**Hand-over after the visit to the orchard and greenhouse growers**

The customer is a specialist maker of small farm machines who sells through rural dealers. His growers till between trees and under glass, where a seated driver is hit by branches and breathes exhaust. They want a diesel crawler with a rotary tiller at its rear, worked by radio from a safe distance.

What they need:
- One pass loosens the soil at least 150 mm deep over at least 1.0 m, and wipes out the machine's own track marks.
- Greenhouse doors and low branches limit it to 1.6 m wide, 1.1 m high and 2.6 m long. Dealers' trailers limit it to 800 kg.
- Mean ground pressure stays under 35 kPa.
- It works at 2.5 km/h or more. It travels at 4.5 km/h or more, but under 6 km/h, so that a man can keep up. It also reverses.
- With the tiller raised, the blades clear the ground by at least 90 mm.
- One fill lasts at least an hour at full load.
- Radio control works at 200 m in the open. If the signal is lost, or the stop button on the machine is pressed, drive and tiller stop.
- It stays parked on a 20 degree slope with the engine off. A dead machine can be towed.
- Electrics are 12 V.

The soil holds stones and roots, and machines are hosed down. Dealers service walking tractors, and want engine spares that they already stock. Growers change worn blades themselves, one at a time, with hand tools.

Volume is 500 a year. The machine should cost no more than about 5,000 dollars to build, which is what decides the sale against imported walking tractors. How and where the parts are made is open.

# The design

## What the soil and the doors ask for

At the limit of 800 kg, 35 kPa needs 7,850 N / 35,000 Pa = 0.224 m² of track. Two 220 mm tracks need 510 mm on the ground; I give them 555 mm between the first and last road wheel.

The structure is sized for these cases:
- **Track slip.** Half of 690 kg, at a grip of 1, on the sprocket's 95.5 mm pitch radius is 323 N m. I take 360 N m a side.
- **Full engine power in the rotor.** 18 kW at 324 rpm is 530 N m before losses.
- **Raised tiller.** An estimated 140 kg, with 20 kg of soil clinging to it.

## Where the weight goes, and how power reaches the soil

| Question | Taken | Set aside |
|---|---|---|
| Engine's place | Front: 184 kg about 0.65 m ahead of the rear road wheel gives 120 kg m, against 100 for the raised, soiled tiller | Over the gearbox, where it balances almost nothing |
| Engine | Horizontal single-cylinder diesel of walking-tractor type, 18 kW at 2,200 rpm | A multi-cylinder engine, whose spares these dealers don't stock |
| Track drive | Gearbox with a steering clutch and brake a side | Two hydraulic motors of 360 N m with their pumps: finer steering, but too dear for 5,000 dollars |
| Drive to the tiller | Chain, with the tiller swinging about the take-off shaft | Cardan shaft: its joints would bend through the lift's 40 degrees, and it needs a bevel box |
| Drive to the rotor | Chain case at the right end | Central case about 100 mm wide, which leaves a strip untilled |

The common axis of pivot and take-off matters. With the pivot 50 mm away, the lift would shift the shafts by up to 2 × 50 × sin 20° = 34 mm, more than a chain pitch. On one axis the chain keeps its length.

The tiller sits 30 mm left of the middle. With bolt heads and grease nipple, the chain case on the right and the bearing cap on the left then reach out equally, about 682 mm each.

## Belts, gears and two ground speeds

Three B-section belts, 140 : 200, are rated at 6.6 kW each. An electromagnetic pulley on the engine is the drive clutch; without current it lets go.

In the gearbox, 24 : 32 drives the layshaft at 1,155 rpm. Sliding gears give 22 : 34 for work, 30 : 26 for travel, and reverse through the take-off gear. Then 17 : 52 and 15 : 45 bring the sprockets to 81 or 145 rpm. At 600 mm a turn that is 2.9 or 5.2 km/h, and 2.3 km/h in reverse.

The layshaft carries 78 × 200/140 × 32/24 = 149 N m. On the 17-tooth take-off pinion, module 3 and 24 wide, that is 5.8 kN and over 1,200 MPa of contact stress. Tempered steel doesn't bear this. Case-hardened teeth bear about 1,500 MPa, or 1.5 times this load, so all gears are 16MnCr5. Whether that covers shocks from stones and uneven contact has to be worked out before release; if not, this pair must be wider, and the case with it.

To steer, a small oil cylinder pulls a final pinion out of the centre gear's dogs, then presses its cone into a bronze ring.

## A rotor that never hits all at once

Twelve planes, 94 mm apart, each hold two opposed blades. The pairs are turned so that one blade enters every 15 degrees. At 151 mm of travel a turn, the two blades of a plane strike 75 mm apart. The bent tips till about 1,150 mm and reach past both tracks, by 26 mm at the right. Each blade sits in a socket with one M10 bolt.

Both chains are duplex 16B. The side chain's 12-tooth sprocket has a pitch radius of 49 mm; 424 N m there, before losses, pulls 8.6 kN, of the 106 kN that break it. Each chain runs in its own oil bath, with a shoe that takes up wear.

## What each axis needs and gets

| Axis | Needs | Has |
|---|---|---|
| Tracks, both, working gear | 720 N m at slip | 149 × 34/22 × 52/17 × 3 = 2,100 N m |
| Drive clutch | 78 N m | 200 N m |
| Rotor clutch | 367 N m | 630 N m |
| Lift | 160 kg × 9.81 × 0.56 m = 880 N m | 766 mm² × 16 MPa × 0.104 m = 1,270 N m before friction |
| Parking, 20 degrees | 2.3 kN | 40 N m × 9.18 / 0.0955 m = 3.8 kN |

Oil alone would hold the raised tiller over the hands of a grower who changes a blade, and under tow. So it has a stay: an M16 bolt of class 8.8, parked in the left cheek, is screwed through the right cheek into an eye of the tiller's arm, 95 mm from the pivot. There the tiller with its soil pushes with 880 N m / 0.095 m = 9.3 kN. Three times that, for the jolts of towing, is 28 kN, or 177 MPa on the thread's 157 mm²; such a bolt shears at about 480 MPa. Bending comes nearer its limit: in the middle of the arm, 8.5 mm from the cheek, 28 kN gives 238 N m, and the thread folds at about 640 MPa × 471 mm³ = 301 N m. So a hard jolt can bend the bolt a little, but the tiller stays up. This is still open: an M20 bolt would stay straight up to 660 MPa × 540 mm³ = 356 N m, but it and its wider holes aren't in the model yet. The eye is 6 mm wider than the bolt, which enters with the lift at its upper end. If the oil then leaks away, the blades settle to about 100 mm above the ground.

## Pieces for 500 machines a year

Five hundred a year suits laser, brake, lathe and sand moulds. The curved hood is the exception and needs drawing tools.

| Pieces | Material | Process, and what it asks |
|---|---|---|
| Beams, rails, rotor tube | S235; cross tubes S355 | Sawn and welded |
| Frame plates, arms, tiller sides, deck, flap | S235; cheeks and keels S355 | Laser-cut, folded or rolled; bearing seats bored after any welding |
| Gearbox halves, pulley, bearing housings, wheels | Cast iron | Sand-cast with draft; seats machined |
| Gears, layshaft, range shaft | 16MnCr5 | Hobbed, the steering pinions shaped; case-hardened, ground |
| Input, take-off, cross and half shafts, sprockets, blades | 42CrMo4 | Shafts turned from tempered bar; sprockets and blades hardened |
| Wheel axles, drive hubs, pivots | C45 | Turned |
| Wheel hubs; rotor journals | S235; S355 | Turned, then welded in; journals ground after welding |
| Brake rings | Phosphor bronze | Turned |
| Hood panels | DC01, 1.2 mm | Drawn, trimmed, pierced |
| Tanks | DC01, 2 mm | Folded and welded |

Bought: engine, tracks, belts, chains, bearings, seals, both clutches, parking brake, hydraulics, shift actuator, battery, radio and switches.

## Radio, cables and hoses

The steel hood could screen a single aerial, so there is one at each end. The receiver has a failsafe. The stop button drops a relay that feeds the control board: fuel shuts off, both clutches open and the spring brake bites.

Every lead leaves the control box through a gland. The hoses and the lamp and key leads run mainly on the right, away from belts and exhaust.

## Building it, and getting back in

1. Weld the frame; fit wheels and idlers.
2. Mesh the gear train outside the case and lower it into the left half. In the right half, four bearings slide in their seats, so the case closes without a press.
3. Bolt the gearbox in; fit the outer bearings and sprockets.
4. Build the tiller, hang it on its two pivots, dowel these, close the inner chain, and park the stay bolt in the left cheek.
5. Fit engine, belts, tanks, valves, electrics, tracks and hood.

The lid opens on two latches. The idler backs off 70 mm to free a track.

A strap as tall as the battery would enclose it but not squeeze it. So its feet hang 2 mm above the engine bed, and their bolts pull it down: each millimetre presses with an estimated 280 N, nearly twice the battery's weight.

## Check against the brief

| Target | Verdict |
|---|---|
| 150 mm deep, 1.0 m wide, tracks covered | Met by geometry: about 170 mm in work, 1,150 mm; penetration in hard soil to be tested |
| 1.6 × 1.1 × 2.6 m | Met: 1.36 × 0.96 × 2.3 m |
| 800 kg | Met on the estimate of 690 kg; to be weighed |
| 35 kPa mean | Met: 28 kPa |
| Speeds | Met: 2.9 and 5.2 km/h, with reverse |
| 90 mm under raised blades | Met: about 110 mm |
| One hour a fill | Met: about 7.6 litres usable, at 18 kW × 0.25 kg/kWh / 0.84 kg/l = 5.4 litres an hour, is 1.4 hours |
| 200 m of radio; stop on lost signal | To be tested |
| Stop button | Met by the circuit |
| Parking; towing | Parking met: 3.8 kN. Towing met: the brake has a hand release; with the engine dead a lowered tiller must first be jacked up and set on its stay bolt |
| 12 V; blade change | Met: 12 V throughout; one M10 bolt a blade, with the raised tiller set on its stay bolt |
| Engine spares | Met in type; the make is to be checked against the dealers' stock |
| Stones, roots and hosing | To be tested |
| 5,000 dollars | Not costed. The gearbox, the common engine and the cut, welded and sand-cast parts serve it |

Weak spots that I still have to close. The model still lacks the pulley guard, the thicker stay bolt, the larger generator and the harder-pressed steering brake:
- The belts' large pulley runs in an open arch in the hood. It needs a guard before sale. This must also cover the belts and the small pulley, which show below the hood's left edge, let the fan's air out there, come off for new belts, and clear the left pivot, whose flange passes the large pulley by less than 2 mm. Its shape and its mounts are still to be worked out.
- The steering brake holds a track against only 900 N. On a 20 degree slope half the machine's pull is 1.2 kN, so a braked track can creep. In a downhill turn the soil's side drag, at an assumed grip of 0.6 and with the tracks 0.82 m apart, adds 0.6 × 6.8 kN × 0.555 / (4 × 0.82) = 0.7 kN. Before release the oil must press the cone at least 1.9 / 0.9 = 2.1 times as hard, with a margin to be settled on a slope; the fork with its rod and screw, and the bronze ring, must be checked for the higher load.
- The lift can't push down; only the tiller's weight takes it into hard soil. If that doesn't reach 150 mm, the tiller needs ballast, or a valve and hose that also drive the cylinder downward.
- With everything switched on, the electrics draw about 35 A, which is all that the generator gives. Steady work takes 17.5 + 10 + 1.2 = 29 A. At a charging voltage of 14.4 V, 420 W is also only 29 A, so nothing is left to charge the battery while the fan runs. The engine needs a larger generator.

design.py (build123d, millimetres) builds the pieces and their assembly, and ends with product, the parts list, where each made piece names the folder of its shop programs. Its other words: bodies: what moves as one, the first standing still; joins: how the copies of a body hold; joints: a tree, each at 0 in the pose drawn; stops: copies that meet at the end of a range; loops: pins that close a linkage; couples: gears, screws, belts and cables; followers: pushed along until they touch; rolls: how it runs on the floor; springs: their two ends; cables: drawn only; order: each copy with the way it comes from, and how far; show: about six seconds of the product at work; along: threaded on before the wire is fixed; digs: goes into the ground; yearly: how many are made in a year; spec: the ratings, loads, sizes and flows of such a product; drives: what moves each axis; tools: tool points with their payload; tolerances: datums, sizes and fits that matter, by piece. Part 1 of 5:

FILE: design.py
"""Remote-controlled crawler rotary tiller. x to the right, y forward, z up; pairs of numbers are (y, z)."""
import functools
import math

from build123d import *


def polar(centre, radius, angle):
    return centre[0] + radius * math.cos(math.radians(angle)), centre[1] + radius * math.sin(math.radians(angle))


def heading(a, b):
    return math.degrees(math.atan2(b[1] - a[1], b[0] - a[0]))


def plus(a, b):
    return a[0] + b[0], a[1] + b[1]


def less(a, b):
    return a[0] - b[0], a[1] - b[1]


def apex(a, from_a, b, from_b):
    """The point at these distances from a and b, on the right of the line from a to b."""
    base = math.dist(a, b)
    return polar(a, from_a, heading(a, b) - math.degrees(math.acos((from_a**2 + base**2 - from_b**2) / (2 * from_a * base))))


def meshed(a, teeth_a, turn_a, b, teeth_b):
    """The angle of a gear at b whose teeth lie in the gaps of the gear at a."""
    return heading(a, b) + 180 + ((heading(a, b) - turn_a) * teeth_a + 180) / teeth_b


# ================================================================ Sizes
SIDES = (-1, 1)
PITCHES = {3: 0.5, 4: 0.7, 5: 0.8, 6: 1, 8: 1.25, 10: 1.5, 12: 1.75, 16: 2}  # metric coarse threads
CLEAR = {3: 3.4, 4: 4.5, 5: 5.5, 6: 6.6, 8: 9, 10: 11, 12: 13.5}  # clearance holes
SLIP, TIGHT, END_FLOAT = 0.04, 0.01, 0.3  # comes off a shaft where a hub slides on; stands on it under a bearing (k5); play along a pair of bearings
PLUG, PLUG_PITCH = 16, 1.5  # oil plugs and breathers: DIN 908 M16x1.5

# Tracks and running gear
TRACK_X, TRACK_W, TRACK_LINKS, TRACK_PITCH = 410, 220, 39, 60
CARCASS, TREAD, CORD = 18, 14, 10  # rubber band, tread bars, steel cord above the running face
WHEEL_D, WHEEL_IN, WHEEL_OUT = 125, 40, 95  # the rims, from the middle of the track
WHEELS = [(275 + 185 * k, TREAD + CARCASS + WHEEL_D / 2) for k in range(4)]
IDLER, AXLE = (1083, 255), (240, 232.5)
TRACK_TEETH, TRACK_SPROCKET_T = 10, 20
TRACK_ROOT = TRACK_TEETH * TRACK_PITCH / 2 / math.pi - CORD
HUB_D, HUB_HALF, HUB_RING, REAR_RING = 58, 50, 42, 37  # the tube that holds a twin wheel's bearings, and the keel round it
SEAL_SLEEVE, SPROCKET_ROOM = 8, 122  # a lip seal runs outside each wheel bearing; the keel stands back from the sprocket's teeth
GUIDE_LUGS = (18, 37)  # they pass between the wheel's rims and the idler guide, so that the top run may sag
WHEEL_NUT_SEAT = 88
BEAM, BEAM_WALL, BEAM_Z, BEAM_FROM, BEAM_TO = 60, 4, 195, 360, 975
BEAM_TOP = BEAM_Z + BEAM / 2
GUIDE_W, GUIDE_R, GUIDE_FROM, SLIDE_FROM, SLIDE_T, SLIDE_H, TENSION_T = 30, 8, 720, 790, 20, 47, 20  # the idler slide clears the corners of an EN 10219 tube
KEEL_T = 12
END_PLATE_T, END_PLATE_LEG, END_PLATE_TOE = 5, 45, 12  # closes the beam's rear end: thickness, length of its legs, half width at their tips
KEEL_FROM = BEAM_FROM - END_PLATE_T

# Frame
CROSS_Y = (470, 850)
RAIL_X, RAIL_W, RAIL_FROM = (-60, 70), 40, 440
BED_Z, BED_T = BEAM_TOP + BEAM, 8
BED_TOP = BED_Z + BED_T
CHEEK_X, CHEEK_T, HANGER_T, SHIM = 280, 12, 10, 1
POST, POST_X, POST_TOP = 30, 200, 760
POST_BACK = CROSS_Y[0] - POST / 2
SHELF_Z, SHELF_T, SHELF_SPAN = 604, 5, (-215, 235)
SHELF_TOP = SHELF_Z + SHELF_T
BAR_T, BAR_H = 8, 44
BULKHEAD_HALF, BULKHEAD_T, BULKHEAD_TOP, BULKHEAD_BACK = 190, 6, 520, 1245
TOWING_EYE, TANK_SHELF_Z, TANK_SHELF_BACK, STARTER_WAY = (1310, 265), 502, 1212, (132, 1264)
FLANGE_UNIT_BOLTS = [(y, z) for y in (-46, 46) for z in (-46, 46)]  # UCF207

# Gearbox: module 3 throughout
MODULE, BACKLASH = 3, 0.2
INPUT, PIVOT = (330, 548), (200, 440)  # the tiller swings about the power take-off
Z_INPUT, Z_LAY, Z_LOW, Z_HIGH, Z_TAKE_OFF, Z_STEP, Z_FINAL = 24, 32, (22, 34), (30, 26), (17, 42), (17, 52), (15, 45)
LAY = apex(PIVOT, MODULE * sum(Z_TAKE_OFF) / 2, INPUT, MODULE * (Z_INPUT + Z_LAY) / 2)
RANGE = apex(PIVOT, MODULE * (Z_TAKE_OFF[1] + Z_LOW[1]) / 2, LAY, MODULE * sum(Z_LOW) / 2)
CLUTCH = apex(AXLE, MODULE * sum(Z_FINAL) / 2, RANGE, MODULE * sum(Z_STEP) / 2)
SHIFT_RAIL, STEER_ROD = (375, 440), (360, 295)
LAY_TURN = -1.3
INPUT_TURN = meshed(LAY, Z_LAY, LAY_TURN, INPUT, Z_INPUT)
TAKE_OFF_TURN = meshed(LAY, Z_TAKE_OFF[0], LAY_TURN, PIVOT, Z_TAKE_OFF[1])
RANGE_TURN = meshed(LAY, Z_LOW[0], LAY_TURN, RANGE, Z_LOW[1]) + 10 * 360 / Z_LOW[1]
CLUTCH_TURN = meshed(RANGE, Z_STEP[0], RANGE_TURN, CLUTCH, Z_STEP[1])
AXLE_TURN = meshed(CLUTCH, Z_FINAL[0], CLUTCH_TURN, AXLE, Z_FINAL[1])
CASE_ROOM = [(*AXLE, 75), (*CLUTCH, 86), (*STEER_ROD, 28), (*SHIFT_RAIL, 26), (*INPUT, 42), (*PIVOT, 71)]
CASE_IN, CASE_FLOOR, CASE_X, CASE_WALL, CASE_DRAFT, EAR_H, SPOT = 90, 98, 114, 7, 1.5, 20, 2
CASE_SCREWS, CASE_DOWELS = (20, 190, 300, 400, 520, 650, 790, 930, 1060, 1160), (360, 860)  # along the rim
CASE_JACKS, LEAD_IN = (190, 930), 1  # these two holes of the right half are tapped M10, to jack the halves apart; chamfer of the seats
DOWEL_SLOT = (9, 8.03)  # the right half takes the second dowel in a slot, 8 F9 wide, that points at the first
SEAT_PLAY, SEAT_BAND = 0.03, (-0.02, 0.01)  # G7: the right half and the right pivot slide over their floating bearings without a press
CASE_MOUNTS = [(340, 206), (408, 370)]  # far apart, so that friction holds the torque of the tracks
FILLER, LEVEL, DRAIN = (262, 533), (165, 396), (240, 168)  # filled to the level plug, the take-off gear dips and oils the upper shafts
SHIFT, SLIDER_X, NARROW, WIDE, TAKE_OFF_FACE = 25, 44, 10, 22, 24  # travel each way, with 5 of neutral between gears; low gear's plane; face widths
POINT, POINT_ANGLE, CLUTCH_SHAFT_D = 2.9, 120, 25  # the roof on the ends of teeth that slide into mesh
FORK_T, STEER_STROKE, STEER_WEAR, STEER_FORK_X, STEER_FORK_T, DISC_X = 6, 10, 3, 45, 22, 77
CONE_D, CONE_ANGLE, CONE_FROM, CONE_SEAT, CONE_SUNK = 92, 10, 80.5, 100, 3  # the steering brake's ring: its mouth, and its seat in the wall
GEAR_HUB, HIGH_GEAR_X = 44, SLIDER_X + SHIFT + NARROW / 2
BULL_X, BULL_FACE, CENTRE_HALF, DOG_X = 20, 24, 14, 7
STEER_SCREWS = [(STEER_ROD[0], STEER_ROD[1] + 21 * s) for s in SIDES]
BRAKE_SCREWS = [polar((0, 0), 43, a) for a in (60, 180, 300)]
FIELD_SCREWS = [polar((0, 0), 56, a) for a in (0, 120, 240)]
FIELD_D, FIELD_TO, CLUTCH_FACE, DRIVING_HUB_TO, ARMATURE_D, ARMATURE_TO, CLUTCH_DOGS = 134, 136, 152, 175, 55, 239, 36  # the rotor clutch, along x
DRIVING_HUB_FROM, FIELD_GAP, SPACER_BORE, SPACER_D = CASE_X + 1, 0.5, 29.98, 36  # a spacer, pressed on under the seal, keeps the driving hub off the field
RAIL_END, YOKE_Y, YOKE_T = 150, 433, 6
DETENT_X, DETENT_HOLE, DETENT_BALL = 85, 7, 10
LEVER_Y, LEVER_T, LEVER_PIVOT_Z, KNOB = 440, 6, 580, (354, 938)
ACTUATOR_X, ACTUATOR_Y, ACTUATOR_EYE, BRAKE_LONG = -175, 470.5, 15, 60

# Engine and belts
CRANK = (1010, 465)
ENGINE_PULLEY, INPUT_PULLEY, BELT_X = 140, 200, (-241, -260, -279)  # pitch diameters; B section, grooves 19 apart
GROOVE_W, GROOVE_ABOVE, GROOVE_BELOW = 14, 4.2, 10.8  # ISO 4183, section B: width at the pitch circle, and depth outside and inside it
GROOVE_ANGLE = {ENGINE_PULLEY: 34, INPUT_PULLEY: 38}  # ISO 4183: the belt's wedge closes as it bends
PULLEY_FACES, PULLEY_NOSE, PULLEY_SEAT = (-228, -292), -322, (-240, -306)
ENGINE_BOLTS = [(x, CRANK[0] + y) for x in (-112, 108) for y in (-105, 105)]  # x, y
ENGINE_FOOT, JACK_X, JACK_Z, JACK_LUG, JACK_SCREW = CRANK[0] - 125, (-112, 102), 305, (853, 868), 60  # two screws push the engine forward to tighten the belts
COIL_FOOT, EXHAUST, PUMP = (-202, 835), (-115, 612), (1090, 490)
BATTERY, BATTERY_AT, POST_POCKET = (175, 242, 190), (202, 751), 20  # EN 50342-2 case L2, with its posts sunk in the lid
BATTERY_GRIP = 2  # the strap's feet hang this far above the bed, so that their bolts press it on the battery
FUEL_TANK, FUEL_TANK_AT, FUEL_TANK_Z = (240, 305, 132), (28, 1050), 566
OIL_TANK, OIL_TANK_AT, OIL_TANK_Z, TANK_T = (90, 320, 95), (0, 1283), TANK_SHELF_Z + SHELF_T, 2  # in the nose, where the lid uncovers it
HOSE_BORE, HOSE_D, HOSE_TAIL_LONG = 10, 15, 31  # fuel, suction and return hose; each tail has room for a clip
VALVE_AT, RESTRICTOR_AT, BOX_AT, RELAY_AT = (125, 245), (133, 138), (-135, 330), (5, 310)
BOX, BOX_T, BOARD, BOARD_Y, BOARD_LIFT = (140, 200, 46), 1.5, (110, 130, 2), 22, 8

# Tiller
TILLER_X, TILLER_HALF, PLATE_T = -30, 595, 8
LEFT_IN, RIGHT_IN = TILLER_X - TILLER_HALF, TILLER_X + TILLER_HALF
RIGHT_OUT = RIGHT_IN + PLATE_T
ROTOR, ROTOR_TUBE, ROTOR_WALL, ROTOR_HALF = (-353, 342), 76, 5, 548
BLADES, BLADE_STEP, BLADE_TURN, BLADE_SCROLL, BLADE_START, BLADE_T, SHANK = 24, 94, 120, 195, 105, 8, 28  # a blade of each hand in every plane; one enters the soil every 15 degrees
HOLDER, HOLDER_WALL, HOLDER_TOP, BLADE_BOLT_R = (37, 17), 4, 92, 68
CHAIN_PITCH, ROLLER, CHAIN_ROWS = 25.4, 15.88, 31.88  # 16B-2
INNER_TEETH, INNER_LINKS, INNER_CENTRES, SIDE_TEETH, SIDE_LINKS, SIDE_CENTRES = (15, 13), 26, 152.2, (12, 15), 46, 409.5
CROSS_SHAFT = apex(ROTOR, SIDE_CENTRES, PIVOT, INNER_CENTRES)
TOOTH_W, SPROCKET_HUB, SPROCKET_KEY, SLEEVE, JOURNAL, SHOULDER = 16, 22, 63, 16, 45, 52
RELIEF_FROM, RELIEF_ANGLE = 6, 15  # ISO 606 side relief: from this far inside the pitch circle the teeth taper, and lead the chain on
SPROCKET_LONG = SPROCKET_HUB + CHAIN_ROWS + TOOTH_W
SHOE_R, SHOE_NOSE, SHOE_BOSS, SHOE_T, SHOE_PUSH = 40, (60, -10), 12, 15, 36  # the side chain's slack run is pushed in, clear of its case
ARM_X, ARM_T, HORN, HORN_ANGLE, LIFT_RANGE = 264, 15, 112, 38, 40
HORN_PIN = polar(PIVOT, HORN, HORN_ANGLE)
RAM_CLOSED, RAM_STROKE, RAM_OUT, RAM_ANGLE = 300, 80, 3, 150  # the end of the stroke is the lift's lower stop
RAM_NECK, RAM_FORK, RAM_SLOT, RAM_PORTS = 50, 36, 18, (72, 174)
RAM_PIN = polar(HORN_PIN, -(RAM_CLOSED + RAM_OUT), RAM_ANGLE)
PIVOT_D, PIVOT_FLANGE, PIVOT_FROM, PIVOT_GROOVE = 75, 126, 244, (14, 18)
PIVOT_BOLTS, PIVOT_DOWELS = [[polar((0, 0), 51, a) for a in row] for row in (range(45, 360, 90), (0, 180))]
STAY, STAY_EYE = [polar(PIVOT, 95, a) for a in (-45, -44)]  # a bolt through the right cheek holds the raised tiller by this eye; it is parked in the left cheek
SPIGOT, SPIGOT_D, SPIGOT_PLAY, HOUSING_SEAT = 4, 93, 0.1, 23  # each bearing housing is centred in its plate
SPIGOT_RECESS = SPIGOT + END_FLOAT  # the housing seats on its flange alone
INNER_X, SIDE_X = 231, RIGHT_IN + SPIGOT  # where the sprockets meet the sleeve and the bearing
INNER_CHAIN_X, SIDE_CHAIN_X = INNER_X - (TOOTH_W + CHAIN_ROWS) / 2, SIDE_X + SPROCKET_HUB + (TOOTH_W + CHAIN_ROWS) / 2
COVER_X, COVER_T, GUARD_T, GUARD_R, GUARD_LAP = 122, 6, 3, (83, 77), (15, 45)  # the inner chain's oil bath
BACKBONE, BACKBONE_D = (-76, 425), 70  # the inner bath's cover swings past it
BACKBONE_BOLTS = [polar((0, 0), 48, a) for a in range(18, 360, 72)]
HOUSING_BOLTS = [polar((0, 0), 57, a) for a in range(45, 360, 90)]
DECK, DECK_R, DECK_T, DECK_FRONT, DECK_REAR = (-430, 512), 130, 3, (71, 430), (138, 29)  # centre of the roll; normal and length of each flat
RIB_T, RIB_H = 6, 34
DECK_BOLTS = [polar(DECK, 110, a) for a in (141, 112, 80)] + [polar(polar(DECK, 110, DECK_FRONT[0]), s, DECK_FRONT[0] - 90) for s in (100, 210, 320)]
CHAIN_CASE_R, CHAIN_CASE_DEPTH, CHAIN_CASE_T, GASKET_T, GASKET_SQUEEZED = (80, 72), 97, 3, 2, 1.6
CASE_FACE_T, CASE_GASKET_T, CASE_GASKET_SQUEEZED = 6, 6, 4.5  # both chain baths have a soft gasket, NBR of 40 Shore A, that follows their plates between the few bolts
CASE_GASKET_EDGES, GUARD_GASKET_EDGES = (-5, 2), (-4.5, 3.8)  # from the outer face of the wall that presses on each
CASE_ANGLE = heading(ROTOR, CROSS_SHAFT)
PILLARS = [polar(ROTOR, s, CASE_ANGLE) for s in (95, 328)]
SIDE_PLUGS = [polar(polar(ROTOR, s, CASE_ANGLE), t, CASE_ANGLE + 90) for s, t in ((52, -65), (125, -28), (345, 52))]  # drain, level and breather
HINGE, HINGE_D, FLAP_HALF, FLAP_T = (-551, 556), 22, 592, 3
FLAP_LINE = [(0, HINGE_D / 2), (-266, -24), (-357, 13), (-344, 47)]  # underside, from the hinge
ROD_X, ROD_D, ROD_LONG, LUG_GAP, LUG_T = [TILLER_X + 425 * s for s in SIDES], 14, 392, 52, 6
LUG_PIN, EYE_D, TRUNNION, BLOCK, TRUNNION_TAP = (-850, 643), 24, (-546, 696), 30, 13
ROD_ANGLE, ROD_SPAN = heading(LUG_PIN, TRUNNION), math.dist(LUG_PIN, TRUNNION)
SPRING_D, SPRING_WIRE, LONG_SPRING, SHORT_SPRING, SEAT_T, CLIP_WIRE, LOW_CLIP = 30, 4, 200, 44, 2.5, 3, 24
FLAP_RANGE, BUFFER_TRAVEL = 27, 10
HIGH_CLIP = ROD_SPAN + BLOCK / 2 + SHORT_SPRING + SEAT_T + CLIP_WIRE / 2
SPRING_FROM = LOW_CLIP + CLIP_WIRE / 2 + SEAT_T
GUIDE_SLEEVE = ROD_SPAN - BLOCK / 2 - SPRING_FROM - LONG_SPRING - SEAT_T
TRAVEL_SLEEVE = LONG_SPRING - ROD_SPAN + math.dist(polar(HINGE, math.dist(HINGE, LUG_PIN), heading(HINGE, LUG_PIN) - FLAP_RANGE), TRUNNION)  # stops the rising flap

# Hood
HOOD_T, HOOD_SEAM, HOOD_GAP, HOOD_SILL = 1.2, 660, 4, 365
REAR_ROWS = [(60, 284, 833), (360, 304, 828), (HOOD_SEAM, 316, 814)]  # y, half width, height of the crown
FRONT_ROWS = [REAR_ROWS[-1], (800, 319, 803), (950, 320, 785), (1080, 319, 758), (1180, 315, 727), (1255, 307, 692), (1310, 291, 652), (1345, 268, 610), (1365, 240, 570)]
NOSE_Y, NOSE_HALF = FRONT_ROWS[-1][0], 205
TAIL_PLAN = [(150, 92), (170, 105), (226, 112), (274, 215), (335, 430)]  # x, y: middle band, step, cheek, corner facet
TAIL_Y, KNEE_Z, DASH_ANGLE, RECESS = TAIL_PLAN[0][1], 695, 41, 7
LID_LINE = [(640, 748), (1400, 631)]
ARCH, ARCH_R = (315, 545), 145
DASH = Plane((0, TAIL_Y, KNEE_Z), x_dir=(1, 0, 0), z_dir=(0, -math.sin(math.radians(DASH_ANGLE)), math.cos(math.radians(DASH_ANGLE)))).offset(-RECESS)
TAIL = Plane((0, TAIL_Y, 0), x_dir=(1, 0, 0), z_dir=(0, -1, 0))
PANEL_T, PANEL_SCREWS = 1.5, [(112 * s, v) for s in SIDES for v in (36, 168)]
GAUGES, PILOT_LAMP, STOP_BUTTON, ROCKER, KEY_SWITCH = [(68 * s, 136) for s in SIDES], (0, 136), (-75, 66), (0, 66), (75, 66)
TOGGLES, THROTTLE, TAIL_AERIAL = [(x, 645) for x in (-72, 2, 76)], (48, 628), (121, 654)
TAIL_SCREWS = [(100 * s, 621) for s in SIDES]
ROOF_SCREWS, HOOP_TOP, HOOP_T = [(110 * s, CROSS_Y[0]) for s in SIDES], 814.5, 6
NOSE_SCREWS, NOSE_AERIAL = [(160 * s, z) for s in SIDES for z in (395, 495)], (-70, 540)
LAMP, LAMP_SIZE, LAMP_SCREWS = (1288, 445), (66, 124), (410, 480)
RADIATOR_HOLE = (0, 815)
DENT = 5  # how deep the scallops and the facets beside the roof's middle band are pressed
SCALLOP = [(850, 640), (1090, 590, 30), (1180, 600, 15), (1195, 640, 10), (860, 690, 10)]
ROOF_FACET, LID_FACET = [(178, 530), (166, 285), (214, 295), (216, 390)], [(180, 695), (228, 695), (226, 1010), (176, 950)]  # x, y
CORNER_HOLES, CORNER_HOLE_Z = (-17, 16), 690  # along the skin, each side of the rear corner


# ================================================================ Sketches and features that many pieces use
def across(x, at=(0, 0), turn=0, way=1):
    """The place of a piece whose z axis lies across the machine, pointing right (way 1) or left (-1)."""
    return Pos(x, *at) * Plane.YZ.location * Rot(0, 0, turn) * Rot(180 * (way < 0), 0, 0)


def along(x, y, z, way=1):
    """The place of a piece whose z axis points forward (way 1) or back (-1)."""
    return Location((x, y, z), (-90 * way, 0, 0))


def outline(points, plane=Plane.XY):
    """A polygon; a third number at a corner is its radius."""
    points = points if sum(a[0] * b[1] - a[1] * b[0] for a, b in zip(points, [*points[1:], points[0]])) > 0 else points[::-1]
    with BuildSketch(plane) as sketch:
        Polygon(*[p[:2] for p in points], align=None)
        for p in points:
            if len(p) > 2 and p[2]:
                fillet(sketch.vertices().sort_by_distance((*p[:2], 0))[0], p[2])
    return sketch.sketch


def normals(circles):
    """Which way each straight faces, on a band that runs anticlockwise round circles (x, y, radius)."""
    return [heading(a, b) - math.degrees(math.acos((a[2] - b[2]) / math.dist(a[:2], b[:2]))) for a, b in zip(circles, [*circles[1:], circles[0]])]


def band(circles, grow=0):
    """The edges of that band, in order. A circle of negative radius presses on it from outside."""
    ways, edges = normals(circles), []
    for k, (c, after) in enumerate(zip(circles, [*circles[1:], circles[0]])):
        sweep_angle = (ways[k] - ways[k - 1]) % 360 - 360 * (c[2] < 0)
        edges.append(Edge.make_three_point_arc(*[polar(c, c[2] + grow, ways[k] - sweep_angle * f) for f in (1, 0.5, 0)]))
        edges.append(Edge.make_line(polar(c, c[2] + grow, ways[k]), polar(after, after[2] + grow, ways[k])))
    return edges


def wrap(circles, grow=0):
    return Face(Wire(band(circles, grow)))


def on_band(edges, distance):
    """The place at a distance along a band, with x along it and y inward."""
    distance %= sum(e.length for e in edges)
    for edge in edges:
        if distance <= edge.length:
            return Location(edge @ (distance / edge.length), math.degrees(math.atan2(*tuple(edge % (distance / edge.length))[1::-1])))
        distance -= edge.length


def folded(points, t, radius, plane=Plane.XY):
    """The section of a folded sheet: points are one face, and the metal lies to their left."""
    ways = [heading(a, b) for a, b in zip(points, points[1:])]
    turns = [0] + [(b - a + 180) % 360 - 180 for a, b in zip(ways, ways[1:])] + [0]
    near = [(*p, bool(turn) * (radius + t * (turn > 0))) for p, turn in zip(points, turns)]
    far = [(*polar(p, t / math.cos(math.radians(turn / 2)), way + 90 + turn / 2), bool(turn) * (radius + t * (turn < 0))) for p, turn, way in zip(points, turns, [ways[0], *ways])]
    return outline(near + far[::-1], plane)


def stepped(outside, inside=(), edge=0.5):
    """Half the section of a turned piece. Each list is a start, then (diameter, end) for each step. Outer corners are chamfered."""
    def corners(steps, sign):
        starts = [steps[0], *[z for _, z in steps[1:]]]
        points = [(d / 2, z) for (d, end), start in zip(steps[1:], starts) for z in (start, end)]
        out = []
        for k, (r, z) in enumerate(points):
            other = k + (1 if k % 2 else -1)
            proud = edge and r and (not 0 <= other < len(points) or sign * (r - points[other][0]) > edge)
            out += [(r, z - edge), (r - sign * edge, z)] if proud and k % 2 else [(r - sign * edge, z), (r, z + edge)] if proud else [(r, z)]
        return out
    bore = corners(inside, -1) if inside else [(0, outside[0]), (0, outside[-1][1])]
    return outline(corners(outside, 1) + bore[::-1], Plane.XZ)


def drill(places, d, depth=None):
    """Holes down from these places, in the piece being built."""
    with Locations(*places):
        Cylinder(d / 2, depth or 2000, align=(Align.CENTER, Align.CENTER, Align.MAX if depth else Align.CENTER), mode=Mode.SUBTRACT)


def tap(places, d, depth, pilot=None):
    """Blind tapped holes down from these places, with the pilot hole three pitches deeper."""
    drill(places, d, depth)
    drill(places, round(d - PITCHES[d] + 0.01, 1), pilot or depth + 3 * PITCHES[d])


def rod(d, start, end, at=(0, 0), mode=Mode.ADD):
    with Locations((*at, (start + end) / 2)):
        Cylinder(d / 2, abs(end - start), mode=mode)


def block(xs, ys, zs, mode=Mode.ADD):
    with Locations(tuple(sum(v) / 2 for v in (xs, ys, zs))):
        Box(*[abs(v[1] - v[0]) for v in (xs, ys, zs)], mode=mode)


def key_size(d):
    """Width, height and depth in the shaft of a DIN 6885 key."""
    return (8, 7, 4) if d <= 30 else (10, 8, 5) if d <= 38 else (14, 9, 5.5) if d <= 50 else (16, 10, 6)


def hub_keyway(bore):
    width, height, depth = key_size(bore)
    block((0, bore / 2 + height - depth + 0.3), (-width / 2, width / 2), (-200, 200), Mode.SUBTRACT)


def shaft_keyways(seats):
    """A round-ended keyway on the +x side for each (diameter, middle, length)."""
    for d, middle, length in seats:
        extrude(Plane((d / 2 - key_size(d)[2], 0, middle), x_dir=(0, 0, 1), z_dir=(1, 0, 0)) * slot_face(length, key_size(d)[0]), amount=10, mode=Mode.SUBTRACT)


def slot_face(length, width, at=(0, 0), turn=0):
    with BuildSketch() as sketch:
        with Locations(at):
            SlotOverall(length, width, rotation=turn)
    return sketch.sketch


def gear_teeth(teeth, z):
    """A spur gear's outline at height z, 20 degrees, with a tooth on +x."""
    pitch = MODULE * teeth / 2
    base, root, tip = pitch * math.cos(math.radians(20)), pitch - 1.25 * MODULE, pitch + MODULE + 0.2
    involute = lambda r: math.sqrt(max((r / base) ** 2 - 1, 0)) - math.acos(min(base / r, 1))
    half = lambda r: math.degrees((math.pi * MODULE / 2 - BACKLASH) / 2 / pitch + involute(pitch) - involute(r))
    low, edges = max(base, root + 1), []
    for k in range(teeth):
        at = lambda r, s, n=k: polar((0, 0), r, n * 360 / teeth + s * (half(r) if r > root else half(low) + math.degrees(0.4 / root)))
        edges += [Edge.make_line(at(root, -1), at(low, -1)), Edge.make_three_point_arc(at(low, -1), at(pitch, -1), at(tip, -1)), Edge.make_line(at(tip, -1), at(tip, 1)),
                  Edge.make_three_point_arc(at(tip, 1), at(pitch, 1), at(low, 1)), Edge.make_line(at(low, 1), at(root, 1)), Edge.make_line(at(root, 1), at(root, -1, k + 1))]
    return Pos(0, 0, z) * Face(Wire(edges))


def tip_d(teeth):
    return MODULE * (teeth + 2)


def cut_teeth(teeth, start, end):
    """Cuts the gaps into a turned blank."""
    with BuildPart(mode=Mode.PRIVATE) as gaps:
        rod(tip_d(teeth) + 2, start, end)
        extrude(gear_teeth(teeth, start), amount=end - start, dir=(0, 0, 1), mode=Mode.SUBTRACT)
    add(gaps.part, mode=Mode.SUBTRACT)


def point_r(teeth):
    return MODULE * (teeth / 2 - 1)


def point_teeth(teeth, z, way):
    """Roofs the ends of the teeth in the face at z, which looks this way, so that they turn their mate into line as they enter."""
    half = (POINT + 0.5) * math.tan(math.radians(POINT_ANGLE / 2))
    with BuildPart(mode=Mode.PRIVATE) as vee:
        extrude(outline([(0, -POINT), (half, 0.5), (-half, 0.5)], Plane.YZ), amount=4 * MODULE, dir=(1, 0, 0))
        revolve(outline([(0, -POINT), (half, 0.5), (0, 0.5)], Plane.YZ), Axis.Z, 180)
    with Locations(*[Rot(0, 0, (k + 0.5) * 360 / teeth) * Location((point_r(teeth), 0, z), (180 * (way < 0), 0, 0)) for k in range(teeth)]):
        add(vee.part, mode=Mode.SUBTRACT)


def make_box_tube(w, h, wall, length, radius=None):
    radius = radius or 1.5 * wall
    with BuildPart() as tube:
        with BuildSketch():
            RectangleRounded(w, h, radius)
            RectangleRounded(w - 2 * wall, h - 2 * wall, radius - wall, mode=Mode.SUBTRACT)
        extrude(amount=length)
    return tube.part


def make_ring(bore, d, length):
    """A length of round tube, a washer, a bush or a seal."""
    with BuildPart() as ring:
        rod(d, 0, length)
        rod(bore, 0, length, mode=Mode.SUBTRACT)
    return ring.part


def make_sleeve(bore, d, length):
    """A turned ring, chamfered at both ends."""
    with BuildPart() as sleeve:
        revolve(stepped([0, (d, length)], [0, (bore, length)]))
    return sleeve.part


# ================================================================ Standard parts
HEXAGON = {5: (8, 3.5, 4.7), 6: (10, 4, 5.2), 8: (13, 5.3, 6.8), 10: (16, 6.4, 8.4), 12: (18, 7.5, 10.8), 16: (24, 10, 14.8)}  # across flats, head, nut
CAP_HEAD = {3: (5.5, 2.5), 4: (7, 3), 5: (8.5, 4), 6: (10, 5), 8: (13, 6), 10: (16, 8)}  # head, key
SHOULDER_HEAD = {10: (16, 7), 16: (24, 11)}
BUTTON_HEAD = {4: (7.6, 2.2, 2.5), 5: (9.5, 2.75, 3), 6: (10.5, 3.3, 4)}
BEARINGS = {6204: (20, 28.6, 47, 14), 6205: (25, 33.6, 52, 15), 6206: (30, 40.2, 62, 16), 6207: (35, 46.8, 72, 17),
            6305: (25, 36.6, 62, 17), 6306: (30, 44.6, 72, 19), 6209: (45, 57.6, 85, 19), 22209: (45, 54.4, 85, 23)}  # bore, inner ring, outside, width
BALL_TRACKS = {6206: (46, 9.5), 6305: (43.5, 11.5)}  # pitch circle and ball: the balls in their groove hold an outer ring that slides in its seat


def hexagon(flats, start, end, mode=Mode.ADD):
    extrude(outline([polar((0, 0), flats / math.sqrt(3), a) for a in range(0, 360, 60)], Plane.XY.offset(start)), amount=end - start, mode=mode)


def make_bolt(d, length):
    with BuildPart() as bolt:
        hexagon(HEXAGON[d][0], 0, HEXAGON[d][1])
        rod(d, -length, 0)
    return bolt.part


def make_cap_screw(d, length):
    with BuildPart() as screw:
        revolve(stepped([-length, (d, 0), (CAP_HEAD[d][0], d)], edge=d / 12))
        hexagon(CAP_HEAD[d][1], 0.45 * d, d, Mode.SUBTRACT)
    return screw.part


def make_button_screw(d, length):
    head, height, key = BUTTON_HEAD[d]
    with BuildPart() as screw:
        revolve(outline([(0, -length), (d / 2, -length), (d / 2, 0), (head / 2, 0), (head / 2, 0.15 * height), (0.43 * head, 0.55 * height), (0.24 * head, height), (0, height)], Plane.XZ))
        hexagon(key, 0.35 * height, height, Mode.SUBTRACT)
    return screw.part


def make_shoulder_screw(shoulder, length, d, thread):
    with BuildPart() as screw:
        revolve(stepped([-length - thread, (d, -length), (shoulder - 0.03, 0), SHOULDER_HEAD[shoulder]], edge=0.4))
        hexagon(shoulder / 2, 0.2 * shoulder, SHOULDER_HEAD[shoulder][1], Mode.SUBTRACT)
    return screw.part


def make_nut(d, nylon=True):
    flats, _, height = HEXAGON[d]
    with BuildPart() as nut:
        hexagon(flats, 0, height)
        if nylon:
            rod(0.88 * flats, height, height + 0.3 * d)
        drill([(0, 0)], d)
    return nut.part


def make_clinch_nut(d):
    shank, body = {4: (5.4, 7.9), 5: (6.4, 8.7)}[d]
    with BuildPart() as nut:
        revolve(stepped([-0.9, (shank, 0), (body, 2)], [-0.9, (d, 2)], edge=0))
    return nut.part


def make_inner_ring(number):
    bore, ring, _, width = BEARINGS[number]
    with BuildPart() as inner:
        add(make_sleeve(bore, ring, width))
        if number in BALL_TRACKS:
            circle, ball = BALL_TRACKS[number]
            with Locations((0, 0, width / 2)):
                Torus(circle / 2, (ball + 0.1) / 2, mode=Mode.SUBTRACT)
    return inner.part


def make_outer_ring(number):
    """With the balls or rollers and the seals, which stand back from the faces."""
    _, ring, d, width = BEARINGS[number]
    with BuildPart() as outer:
        revolve(stepped([0, (d, width)], [0, (0.83 * d, 0.5), (ring + 0.1, width - 0.5), (0.83 * d, width)]))
        if number in BALL_TRACKS:
            circle, ball = BALL_TRACKS[number]
            with Locations((0, 0, width / 2)):
                Torus(circle / 2, ball / 2)
    return outer.part


def make_dowel(d, length):
    with BuildPart() as dowel:
        revolve(stepped([0, (d, length)], edge=0.8))
    return dowel.part


def make_key(d, length):
    with BuildPart() as key:
        extrude(Plane((0, 0, 0), x_dir=(0, 0, 1), z_dir=(1, 0, 0)) * slot_face(length, key_size(d)[0]), amount=key_size(d)[1])
    return key.part


def make_circlip():
    """DIN 471 for a 25 mm shaft."""
    with BuildPart() as clip:
        add(make_ring(23.9, 29.9, 1.2))
        block((0, 20), (-2, 2), (0, 2), Mode.SUBTRACT)
    return clip.part


def make_plug():
    with BuildPart() as plug:
        revolve(stepped([-10.5, (PLUG, 0), (21, 4.5)]))
        hexagon(8, -3, 4.5, Mode.SUBTRACT)
    return plug.part


def make_breather():
    with BuildPart() as breather:
        revolve(stepped([-10.5, (PLUG, 0), (10, 9), (18, 16)]))
        hexagon(21, 0, 6)
    return breather.part


def make_grease_nipple():
    """DIN 71412 A, M6."""
    with BuildPart() as nipple:
        revolve(outline([(0, -5.5), (3, -5.5), (3, 3), (2.45, 4.4), (2.45, 5.8), (3.25, 6.8), (3.25, 7.9), (1.6, 10.5), (0, 10.5)], Plane.XZ))
        hexagon(7, 0, 3)
    return nipple.part


def make_o_ring(bore, cord):
    with BuildPart() as ring:
        Torus((bore + cord) / 2, cord / 2)
    return ring.part


def make_plunger():
    """Ball plunger M16 x 24, with its nose on z = 0."""
    with BuildPart() as plunger:
        revolve(stepped([-24, (16, 0)], edge=1.2))
        rod(DETENT_BALL + 0.1, -15, 0, mode=Mode.SUBTRACT)
        block((-8, 8), (-1.25, 1.25), (-24, -21), Mode.SUBTRACT)
    return plunger.part


def make_ball(d):
    with BuildPart() as ball:
        Sphere(d / 2)
    return ball.part


def make_grommet(hole, bore, t):
    with BuildPart() as grommet:
        revolve(stepped([-2, (hole + 5, 0), (hole, t), (hole + 5, t + 2)], [-2, (bore, t + 2)], edge=0))
    return grommet.part


def make_clevis_pin():
    with BuildPart() as pin:
        revolve(stepped([-45, (20, 0), (30, 5)]))
        drill([Location((0, 0, -RAM_FORK - 2), (0, 90, 0))], 3.2)
    return pin.part


def make_r_clip(shaft):
    """The straight leg lies along x through the shaft; the other leg bows round it."""
    r = (shaft + CLIP_WIRE) / 2
    with BuildPart() as clip:
        with BuildLine() as path:
            FilletPolyline((-r - 16, 0), (r + 42, 0), (r + 42, 19), (r + 22, 19), (r + 9, 4), (0.42 * r, r), (-0.42 * r, r), (4 - 1.42 * r, 4), (-r - 14, 8), radius=4)
        with BuildSketch(Plane.YZ.offset(-r - 16)):
            Circle(CLIP_WIRE / 2)
        sweep(path=path.wire())
    return clip.part


# ================================================================ Tracks and running gear
TRACK_RUN = [(*AXLE, TRACK_ROOT), (*WHEELS[0], WHEEL_D / 2), (*WHEELS[-1], WHEEL_D / 2), (*IDLER, WHEEL_D / 2)]


def make_track():
    """Endless rubber track: tread bars outside, two rows of guide lugs inside, and a hole for each sprocket tooth."""
    cord = band(TRACK_RUN, CORD)
    pitch = sum(e.length for e in cord) / TRACK_LINKS
    first = (AXLE_TURN - normals(TRACK_RUN)[-1]) % (360 / TRACK_TEETH) / 360 * TRACK_TEETH * TRACK_PITCH
    face = CORD - CARCASS
    with BuildPart() as link:
        for s in SIDES:
            bar = outline([(-14, face + 4), (-8, face - TREAD), (8, face - TREAD), (14, face + 4)], Plane((-5, 0, 14 * s)))
            extrude(bar, amount=96.5, dir=(0.1, 0, s))
            extrude(outline([(-12, CORD - 3), (12, CORD - 3), (5, CORD + 25), (-5, CORD + 25)], Plane.XY.offset(GUIDE_LUGS[0] * s)), amount=(GUIDE_LUGS[1] - GUIDE_LUGS[0]) * s)
    with BuildPart() as track:
        extrude(wrap(TRACK_RUN, CARCASS), amount=TRACK_W / 2, both=True)
        extrude(wrap(TRACK_RUN), amount=TRACK_W / 2, both=True, mode=Mode.SUBTRACT)
        with Locations(*[on_band(cord, first + pitch * k) for k in range(TRACK_LINKS)]):
            Box(38, 30, TRACK_SPROCKET_T + 4, mode=Mode.SUBTRACT)
        with Locations(*[on_band(cord, first + pitch * (k + 0.5)) for k in range(TRACK_LINKS)]):
            add(link.part)
        split(bisect_by=Plane.XZ, keep=Keep.BOTTOM)  # the bars flatten on the ground
    return track.part


TRACK_SPROCKET_BOLTS = [polar((0, 0), 38, a) for a in range(45, 360, 90)]


def make_track_sprocket():
    with BuildPart() as sprocket:
        rod(2 * TRACK_ROOT, 0, TRACK_SPROCKET_T)
        with PolarLocations(TRACK_ROOT, TRACK_TEETH):
            add(extrude(outline([(-6, -16), (17, -7, 4), (17, 7, 4), (-6, 16)]), amount=TRACK_SPROCKET_T, mode=Mode.PRIVATE))
        drill([(0, 0)], 52.4)
        drill(TRACK_SPROCKET_BOLTS, 13.5)
    return sprocket.part


HUB_FROM = CHEEK_X + CHEEK_T + 44.4  # the end of the flange bearing's inner ring
HUB_FLANGE, HUB_TO = TRACK_X - TRACK_SPROCKET_T / 2, TRACK_X + TRACK_SPROCKET_T / 2 - 2


def make_sprocket_hub():
    with BuildPart() as hub:
        revolve(stepped([HUB_FROM - HUB_FLANGE, (54, -14), (100, 0), (52, HUB_TO - HUB_FLANGE)], [HUB_FROM - HUB_FLANGE, (35, HUB_TO - HUB_FLANGE)]))
        drill(TRACK_SPROCKET_BOLTS, 12)
        hub_keyway(35)
    return hub.part


def make_flange_unit():
    """UCF207 housing with the outer ring of its insert."""
    with BuildPart() as housing:
        extrude(outline([(58.5 * a, 58.5 * b, 12) for a, b in ((-1, -1), (1, -1), (1, 1), (-1, 1))]), amount=16)
        revolve(outline([(0, 16), (45, 16), (41, 34), (0, 34)], Plane.XZ))
        drill([(0, 0)], 46.2)
        drill(FLANGE_UNIT_BOLTS, 14)
    return housing.part


# The dished wheel, from the middle of the track: hub, web and rim, with draft toward both faces
WHEEL_WEB, WHEEL_HUB_END = (57, 65), 112
WHEEL_SECTION = [(10, HUB_HALF + 0.5), (10.5, HUB_HALF), (17, HUB_HALF), (22, WHEEL_WEB[0], 3), (54, WHEEL_WEB[0], 3), (56, WHEEL_IN), (WHEEL_D / 2 - 1, WHEEL_IN), (WHEEL_D / 2, WHEEL_IN + 1),
                 (WHEEL_D / 2, WHEEL_OUT - 1), (WHEEL_D / 2 - 1, WHEEL_OUT), (56, WHEEL_OUT), (54, WHEEL_WEB[1], 3), (27, WHEEL_WEB[1], 3), (25, WHEEL_HUB_END), (19.5, WHEEL_HUB_END), (19, WHEEL_HUB_END - 0.5), (19, WHEEL_NUT_SEAT), (10, WHEEL_NUT_SEAT)]


def make_wheel():
    with BuildPart() as wheel:
        revolve(outline(WHEEL_SECTION, Plane.XZ))
    return wheel.part


WHEEL_SHOULDER = HUB_HALF - SEAL_SLEEVE - BEARINGS[6204][3]
AXLE_THREAD = (WHEEL_NUT_SEAT - 4, WHEEL_NUT_SEAT + 21)  # M16


def make_wheel_hub():
    seat = BEARINGS[6204][2]
    with BuildPart() as hub:
        revolve(stepped([-HUB_HALF, (HUB_D, HUB_HALF)], [-HUB_HALF, (seat, -WHEEL_SHOULDER), (42, WHEEL_SHOULDER - END_FLOAT), (seat, HUB_HALF)]))
    return hub.part


def make_wheel_axle():
    shoulder, (thread, end) = WHEEL_SHOULDER, AXLE_THREAD
    with BuildPart() as axle:
        revolve(stepped([-end, (16, -thread - 3.5), (13.4, -thread), (20 - SLIP, SEAL_SLEEVE - HUB_HALF), (20 + TIGHT, -shoulder), (28, shoulder),
                         (20 + TIGHT, HUB_HALF - SEAL_SLEEVE), (20 - SLIP, thread), (13.4, thread + 3.5), (16, end)], edge=1))
    return axle.part


def make_hub_cap():
    with BuildPart() as cap:
        revolve(outline([(0, 8), (23, 8, 6), (23, 0), (19.1, 0), (19.1, -7), (18.7, -8), (17, -8), (17, 6), (0, 6)], Plane.XZ))
    return cap.part


def make_keel():
    """Hangs the four wheel hubs under the track beam."""
    under, (rear, z) = BEAM_Z - BEAM / 2, WHEELS[0]
    with BuildPart() as keel:
        extrude(outline([(KEEL_FROM, under), (rear + 20, z + 25), (rear + 15, z - 30), (KEEL_FROM + 30, under - 35), (WHEELS[-1][0] + 20, under - 35), (WHEELS[-1][0] + 65, under)]), amount=KEEL_T)
        for y, z in WHEELS[1:]:
            extrude(outline([(y - 30, z), (y + 30, z), (y + 55, under), (y - 55, under)]), amount=KEEL_T)
        for wheel in WHEELS:
            rod(2 * (REAR_RING if wheel == WHEELS[0] else HUB_RING), 0, KEEL_T, wheel)
        drill(WHEELS, HUB_D + 0.4)
        drill([AXLE], 2 * SPROCKET_ROOM)
    return keel.part


def make_beam_end_plate():
    """Welded on the track beam's rear end. Its legs straddle the keel, and lead the rear wheel's load into the beam's side walls."""
    half = BEAM / 2
    right = [(END_PLATE_TOE, -half - END_PLATE_LEG, 0), (half, -half, 0), (half, half, 1.5 * BEAM_WALL)]
    with BuildPart() as plate:
        extrude(outline(right + [(-u, v, r) for u, v, r in right[::-1]]), amount=END_PLATE_T)
        block((-KEEL_T / 2 - 0.2, KEEL_T / 2 + 0.2), (-half - END_PLATE_LEG, -half), (0, END_PLATE_T), Mode.SUBTRACT)
    return plate.part


def make_idler_slide():
    with BuildPart() as slide:
        block((SLIDE_FROM - IDLER[0], 0), (-SLIDE_H / 2, SLIDE_H / 2), (0, SLIDE_T))
        rod(2 * HUB_RING + 7, 0, SLIDE_T)
        drill([(0, 0)], HUB_D + 0.4)
    return slide.part


def make_tension_plate():
    with BuildPart() as plate:
        block((-GUIDE_W / 2, GUIDE_W / 2), (-BEAM / 2, BEAM / 2), (0, TENSION_T))
        drill([(0, 0)], 16)
    return plate.part


# ================================================================ Frame
def make_cheek():
    """Carries a half shaft's outer bearing and a pivot of the tiller. The half shaft enters the slot from behind.

    The pivot has play in its hole: it takes its place from the shaft, is bolted, and is then reamed with the cheek and dowelled.
    """
    (y, z), under = AXLE, BEAM_Z - BEAM / 2
    with BuildPart() as cheek:
        extrude(outline([(y - 62, under, 10), (CROSS_Y[0] + 50, under, 5), (CROSS_Y[0] + 50, 240, 10), (305, 325, 60), polar(PIVOT, 57, 25), polar(PIVOT, 57, 200), (y - 62, 345, 60)]), amount=CHEEK_T)
        rod(PIVOT_FLANGE, 0, CHEEK_T, PIVOT)
        rod(44, 0, CHEEK_T, STAY)
        extrude(slot_face(240, 48, (y - 96, z)), amount=CHEEK_T, mode=Mode.SUBTRACT)
        block((CROSS_Y[0] - BEAM / 2 - 0.2, CROSS_Y[0] + BEAM / 2 + 0.2), (under, BEAM_TOP), (0, CHEEK_T), Mode.SUBTRACT)
        drill([PIVOT], PIVOT_D + 2)
        drill([STAY], 16)
        drill([less(PIVOT, p) for p in PIVOT_BOLTS], 10)
        drill([less(PIVOT, p) for p in PIVOT_DOWELS], 8)
        drill([less(AXLE, p) for p in FLANGE_UNIT_BOLTS], 12)
    return cheek.part

def make_hanger():
    """Its foot reaches back under the steering cylinder to the lower bolt."""
    back, toe = CROSS_Y[0] - BEAM / 2, CASE_MOUNTS[0][0] - 20
    with BuildPart() as hanger:
        extrude(outline([(383, 262, 8), (toe, 220, 15), (toe, 175, 15), (back, 175), (back, BEAM_TOP), (back + 55, BEAM_TOP), (430, 388, 8), (389, 388, 8)]), amount=HANGER_T)
        drill(CASE_MOUNTS, CLEAR[12])
    return hanger.part


def make_ram_post():
    """It stands on the cross tube and lies against the right cheek, and is welded to both."""
    front = CROSS_Y[0] + BEAM / 2
    with BuildPart() as post:
        extrude(outline([(front - 55, BEAM_TOP), (front, BEAM_TOP), (front, 170), (front + 35, 170), polar(RAM_PIN, 24, -15), polar(RAM_PIN, 24, 145)]), amount=ARM_T)
        rod(50, 0, ARM_T, RAM_PIN)
        drill([RAM_PIN], 20.2)
    return post.part


STRAP_BOLTS = [(BATTERY_AT[0], BATTERY_AT[1] + s * (BATTERY[1] / 2 + 22)) for s in SIDES]


def make_engine_bed():
    with BuildPart() as bed:
        extrude(outline([(-90, 590, 10), (292, 590, 10), (292, 915, 10), (135, 915, 20), (135, 1150, 10), (-132, 1150, 10), (-132, 860, 10), (-225, 860, 10), (-225, 805, 10), (-90, 740)]), amount=BED_T)
        for place in ENGINE_BOLTS:  # the engine slides to set the belts
            extrude(slot_face(40, CLEAR[12], place, 90), amount=BED_T, mode=Mode.SUBTRACT)
        drill([*STRAP_BOLTS, COIL_FOOT], 8)
    return bed.part


def make_jack_lug():
    with BuildPart() as lug:
        extrude(outline([(-10, BED_TOP - JACK_Z), (10, BED_TOP - JACK_Z), (10, 12, 4), (-10, 12, 4)]), amount=JACK_LUG[1] - JACK_LUG[0])
        drill([(0, 0)], 10)
    return lug.part


def make_lever_bar():
    with BuildPart() as bar:
        block((-POST_X - POST / 2, POST_X + POST / 2), (-BAR_H, 0), (0, BAR_T))
        drill([(0, LEVER_PIVOT_Z - SHELF_Z)], 8)
    return bar.part


def make_actuator_lug():
    with BuildPart() as lug:
        extrude(outline([(POST / 2 - POST_X - ACTUATOR_X, -16), (11, -16, 10), (11, 16, 10), (POST / 2 - POST_X - ACTUATOR_X, 16)]), amount=BAR_T)
        drill([(0, 0)], 6)
    return lug.part


def make_detent_lug():
    with BuildPart() as lug:
        extrude(outline([(POST_X - POST / 2 - DETENT_X, -16), (-16, -16, 10), (-16, 16, 10), (POST_X - POST / 2 - DETENT_X, 16)]), amount=BAR_T)
        drill([(0, 0)], 16)
    return lug.part


def tank_bolts(size):
    return [(s * (size[0] / 2 + 14), y * (size[1] / 2 - 20)) for s in SIDES for y in SIDES]


OIL_TANK_BOLTS = [plus(OIL_TANK_AT, (-v, u)) for u, v in tank_bolts(OIL_TANK)]
VALVE_BOLTS = [(68 * s, 0) for s in SIDES]
BOARD_HOLES = [(x * (BOARD[0] / 2 - 5), y * (BOARD[1] / 2 - 5) + BOARD_Y) for x in SIDES for y in SIDES]
BOX_SCREWS, LID_SCREWS = [(45 * s, -72) for s in SIDES] + [(0, 92)], [(66 * x, (BOX[1] / 2 + 8) * y) for x in SIDES for y in SIDES]
SHELF_WAYS, WAY_D = [(-135, 180), (166, 183)], 60  # for the loom and for the hoses
RELAY_SCREW = plus(RELAY_AT, (0, -40))


def make_shelf():
    """Carries the control box, the relay box and the valves; two tabs take the hood's tail."""
    back = TAIL_Y + HOOD_T
    with BuildPart() as shelf:
        extrude(outline([(SHELF_SPAN[0], back + 70, 10), (-190, back + 30, 10), (190, back + 30, 10), (SHELF_SPAN[1], back + 120, 10), (SHELF_SPAN[1], POST_BACK), (SHELF_SPAN[0], POST_BACK)]), amount=SHELF_T)
        for x, z in TAIL_SCREWS:
            extrude(folded([(back, 32), (back, 0), (back + 31, 0)], SHELF_T, SHELF_T, Plane.YZ.offset(x - 9)), amount=18)
        drill([Location((x, back, z - SHELF_Z), (90, 0, 0)) for x, z in TAIL_SCREWS], 5)
        block((-28, 28), (LEVER_Y - 22, LEVER_Y + LEVER_T + 1), (0, SHELF_T), Mode.SUBTRACT)
        drill([plus(VALVE_AT, p) for p in VALVE_BOLTS] + [plus(BOX_AT, p) for p in BOX_SCREWS + LID_SCREWS] + [RELAY_SCREW], 5)
        drill([RESTRICTOR_AT], CLEAR[6])
        drill(SHELF_WAYS, WAY_D)
    return shelf.part


def make_hoop():
    edge = POST_X + POST / 2
    rise = HOOP_TOP - HOOP_T - POST_TOP
    with BuildPart() as hoop:
        extrude(folded([(-edge, 0), (-170, 0), (-130, rise), (130, rise), (170, 0), (edge, 0)], HOOP_T, HOOP_T, Plane.XZ), amount=POST / 2, both=True)
        drill([(x, 0) for x, _ in ROOF_SCREWS], 6)
    return hoop.part


def make_bulkhead():
    front = NOSE_Y - HOOD_T
    with BuildPart() as bulkhead:
        plan = [(BULKHEAD_HALF, BULKHEAD_BACK), (BULKHEAD_HALF, front), (-BULKHEAD_HALF, front), (-BULKHEAD_HALF, BULKHEAD_BACK)]
        extrude(folded(plan, BULKHEAD_T, BULKHEAD_T, Plane.XY.offset(BEAM_TOP - 10)), amount=BULKHEAD_TOP - BEAM_TOP + 10)
        extrude(outline([(-140, 375, 15), (140, 375, 15), (140, 500, 15), (-140, 500, 15)], Plane.XZ.offset(-front)), amount=10, mode=Mode.SUBTRACT)  # cooling air
        drill([along(x, front, z) for x, z in NOSE_SCREWS], 6, 10)
        drill([across(0, (LAMP[0], z)) for z in LAMP_SCREWS], CLEAR[6])
        drill([across(0, TOWING_EYE)], 36)
    return bulkhead.part


def make_tank_shelf():
    """Welded into the bulkhead; it carries the oil tank, and is cut out to let the engine's starter pass."""
    half, front, (x, y) = BULKHEAD_HALF - BULKHEAD_T, NOSE_Y - HOOD_T - BULKHEAD_T, STARTER_WAY
    right = [(x, y, 5), (x, TANK_SHELF_BACK, 5), (half, TANK_SHELF_BACK, 20), (half, front, 10)]
    with BuildPart() as shelf:
        extrude(outline(right + [(-u, v, r) for u, v, r in right[::-1]]), amount=SHELF_T)
        drill(OIL_TANK_BOLTS, 5)
    return shelf.part


# ================================================================ Gearbox
CASE_LEAN = CASE_IN * math.tan(math.radians(CASE_DRAFT))
ear = lambda distance: on_band(band(CASE_ROOM, CASE_LEAN + CASE_WALL + 8), distance)
EAR_SCREWS, EAR_DOWELS, EAR_JACKS = [[tuple(ear(s).position)[:2] for s in row] for row in (CASE_SCREWS, CASE_DOWELS, CASE_JACKS)]
CASE_PADS = [(INPUT, 44), (LAY, 48), (RANGE, 52), (PIVOT, 68), (AXLE, 46), (CLUTCH, 23), (SHIFT_RAIL, 19), (STEER_ROD, 29), (FILLER, 18), (LEVEL, 15), (DRAIN, 14), (plus(DRAIN, (0, 14)), 14)]
CASE_PLUGS = {-1: [LEVEL], 1: [FILLER, DRAIN]}
# in the left and in the right half: shaft, bearing, and the seal that follows it (None: the seat is blind). The belts and the take-off pinion load the two 6306.
CASE_SEATS = {-1: [(INPUT, 6306, 47), (LAY, 6306, None), (RANGE, 6205, 40), (PIVOT, 6206, None), (AXLE, 6207, 55)],
              1: [(INPUT, 6206, None), (LAY, 6206, None), (RANGE, 6205, None), (PIVOT, 6206, 47), (AXLE, 6207, 55)]}
INPUT_PROUD, HEAVY_SHOULDER = 3, 37  # the input's left bearing stands proud of the wall and leaves room for its seal; the shaft beside a 6306


def case_room(stock=0):
    with BuildPart() as room:
        extrude(Pos(0, 0, -stock) * wrap(CASE_ROOM, CASE_LEAN * (1 + stock / CASE_IN)), amount=CASE_IN + stock, taper=CASE_DRAFT)
        fillet(room.faces().sort_by(Axis.Z)[-1].edges(), 3)
    return room.part


def case_casting(stock=0):
    """A half of the case as it leaves the sand, open toward -z; stock stands on the faces that are milled."""
    lean = math.tan(math.radians(CASE_DRAFT))
    with BuildPart() as casting:
        extrude(Pos(0, 0, -stock) * wrap(CASE_ROOM, CASE_LEAN + CASE_WALL + stock * lean), amount=CASE_FLOOR + stock, taper=CASE_DRAFT)
        fillet(casting.faces().sort_by(Axis.Z)[-1].edges(), 4)
        bosses = [(c, r, CASE_IN, CASE_X + stock) for c, r in CASE_PADS] + [(c, 14, -stock, CASE_X + stock) for c in CASE_MOUNTS]
        for centre, r, start, end in bosses:
            top = min(end, CASE_X)
            with Locations((*centre, start)):
                Cone(r + (top - start) * lean, r + (top - end) * lean, end - start, align=(Align.CENTER, Align.CENTER, Align.MIN))
        for distance in CASE_SCREWS + CASE_DOWELS:
            r = 12 + (EAR_H + SPOT + stock) * lean
            extrude(Pos(0, 0, -stock) * ear(distance) * slot_face(2 * r + 14, 2 * r, (0, 7), 90), amount=EAR_H + SPOT + stock, taper=CASE_DRAFT)
        add(case_room(stock), mode=Mode.SUBTRACT)
    return casting.part


def case_taps(side):
    """The tapped holes in a half's outer face: places, thread, depth, depth of the pilot hole. The M6 screws go in with sealant."""
    unit = [plus(PIVOT, p) for p in FIELD_SCREWS] if side > 0 else [plus(RANGE, p) for p in BRAKE_SCREWS]
    return [(CASE_MOUNTS, 12, 18, 24), (STEER_SCREWS + unit, 6, 13, CASE_X - CASE_IN + 2)]


def floats(side, centre):
    """The through shafts float in the right half."""
    return side > 0 and centre != AXLE


def seat_bore(side, centre, number):
    return BEARINGS[number][2] + SEAT_PLAY * floats(side, centre)


def seat_depth(side, centre, width):
    return width + END_FLOAT * floats(side, centre) - INPUT_PROUD * (side < 0 and centre == INPUT)


def case_mouths(side):
    """The bores that the gear train enters as the case closes: centre, diameter and where each begins."""
    return [(centre, seat_bore(side, centre, number), CASE_IN) for centre, number, _ in CASE_SEATS[side]] + [(CLUTCH, CLUTCH_SHAFT_D, CASE_IN + CONE_SUNK), (SHIFT_RAIL, 16, CASE_IN)]


def make_case_half(side):
    with BuildPart() as half:
        add(case_casting())
        for centre, number, seal_d in CASE_SEATS[side]:
            seat, width = seat_bore(side, centre, number), BEARINGS[number][3]
            rod(seat, CASE_IN - 1, CASE_IN + seat_depth(side, centre, width), centre, Mode.SUBTRACT)
            rod(seal_d or 48, CASE_IN, CASE_X if seal_d else CASE_IN + width + 1, centre, Mode.SUBTRACT)
        rod(CLUTCH_SHAFT_D, CASE_IN, CASE_IN + 15, CLUTCH, Mode.SUBTRACT)
        rod(CLUTCH_SHAFT_D - 0.4, CASE_IN, CASE_IN + 16, CLUTCH, Mode.SUBTRACT)
        drill([SHIFT_RAIL], 16)
        drill([(*SHIFT_RAIL, CASE_X)], 30, 7)
        drill([STEER_ROD], 16)
        rod(CONE_SEAT, CASE_IN - 1, CASE_IN + CONE_SUNK, CLUTCH, Mode.SUBTRACT)
        for centre, d, start in case_mouths(side):
            with Locations((*centre, start)):
                Cone(d / 2 + LEAD_IN, d / 2 - LEAD_IN, 2 * LEAD_IN, align=(Align.CENTER, Align.CENTER, Align.MIN), mode=Mode.SUBTRACT)
        drill([(*p, CASE_X) for p in CASE_PLUGS[side]], PLUG, CASE_X - CASE_IN + 4)
        for places, d, depth, pilot in case_taps(side):
            tap([(*p, CASE_X) for p in places], d, depth, pilot)
        drill([(*p, EAR_H + SPOT) for p in EAR_SCREWS], CLEAR[8] if side > 0 else 8, EAR_H + SPOT)
        drill([(*p, EAR_H + SPOT) for p in EAR_DOWELS], 8, EAR_H + SPOT)
        if side > 0:
            drill([(*p, EAR_H + SPOT) for p in EAR_SCREWS], 14, SPOT)
            drill([(*p, EAR_H) for p in EAR_JACKS], 10, EAR_H)
            extrude(slot_face(*DOWEL_SLOT, EAR_DOWELS[1], heading(*EAR_DOWELS)), amount=EAR_H + SPOT, mode=Mode.SUBTRACT)
        else:
            mirror(about=Plane.XY, mode=Mode.REPLACE)
    return half.part


def make_gear(teeth, face, bore=30, hub=None, pointed=()):
    """Teeth from z = 0; hub is (diameter, end); pointed lists the ends, -1 and 1, at which a sliding gear enters."""
    with BuildPart() as gear:
        revolve(stepped([0, (tip_d(teeth), face), *([hub] if hub else [])], [0, (bore, hub[1] if hub else face)]))
        cut_teeth(teeth, 0, face)
        for way in pointed:
            point_teeth(teeth, face * (way > 0), way)
        hub_keyway(bore)
    return gear.part


def make_input_gear():
    return make_gear(Z_INPUT, WIDE, hub=(GEAR_HUB, CASE_IN + WIDE / 2))


def make_low_gear(pointed=SIDES):
    return make_gear(Z_LOW[0], NARROW, hub=(GEAR_HUB, SLIDER_X + (NARROW - WIDE) / 2), pointed=pointed)


def make_lay_gear():
    return make_gear(Z_LAY, WIDE)


def make_high_gear(pointed=(1,)):
    return make_gear(Z_HIGH[0], NARROW, hub=(GEAR_HUB, HIGH_GEAR_X - WIDE / 2), pointed=pointed)
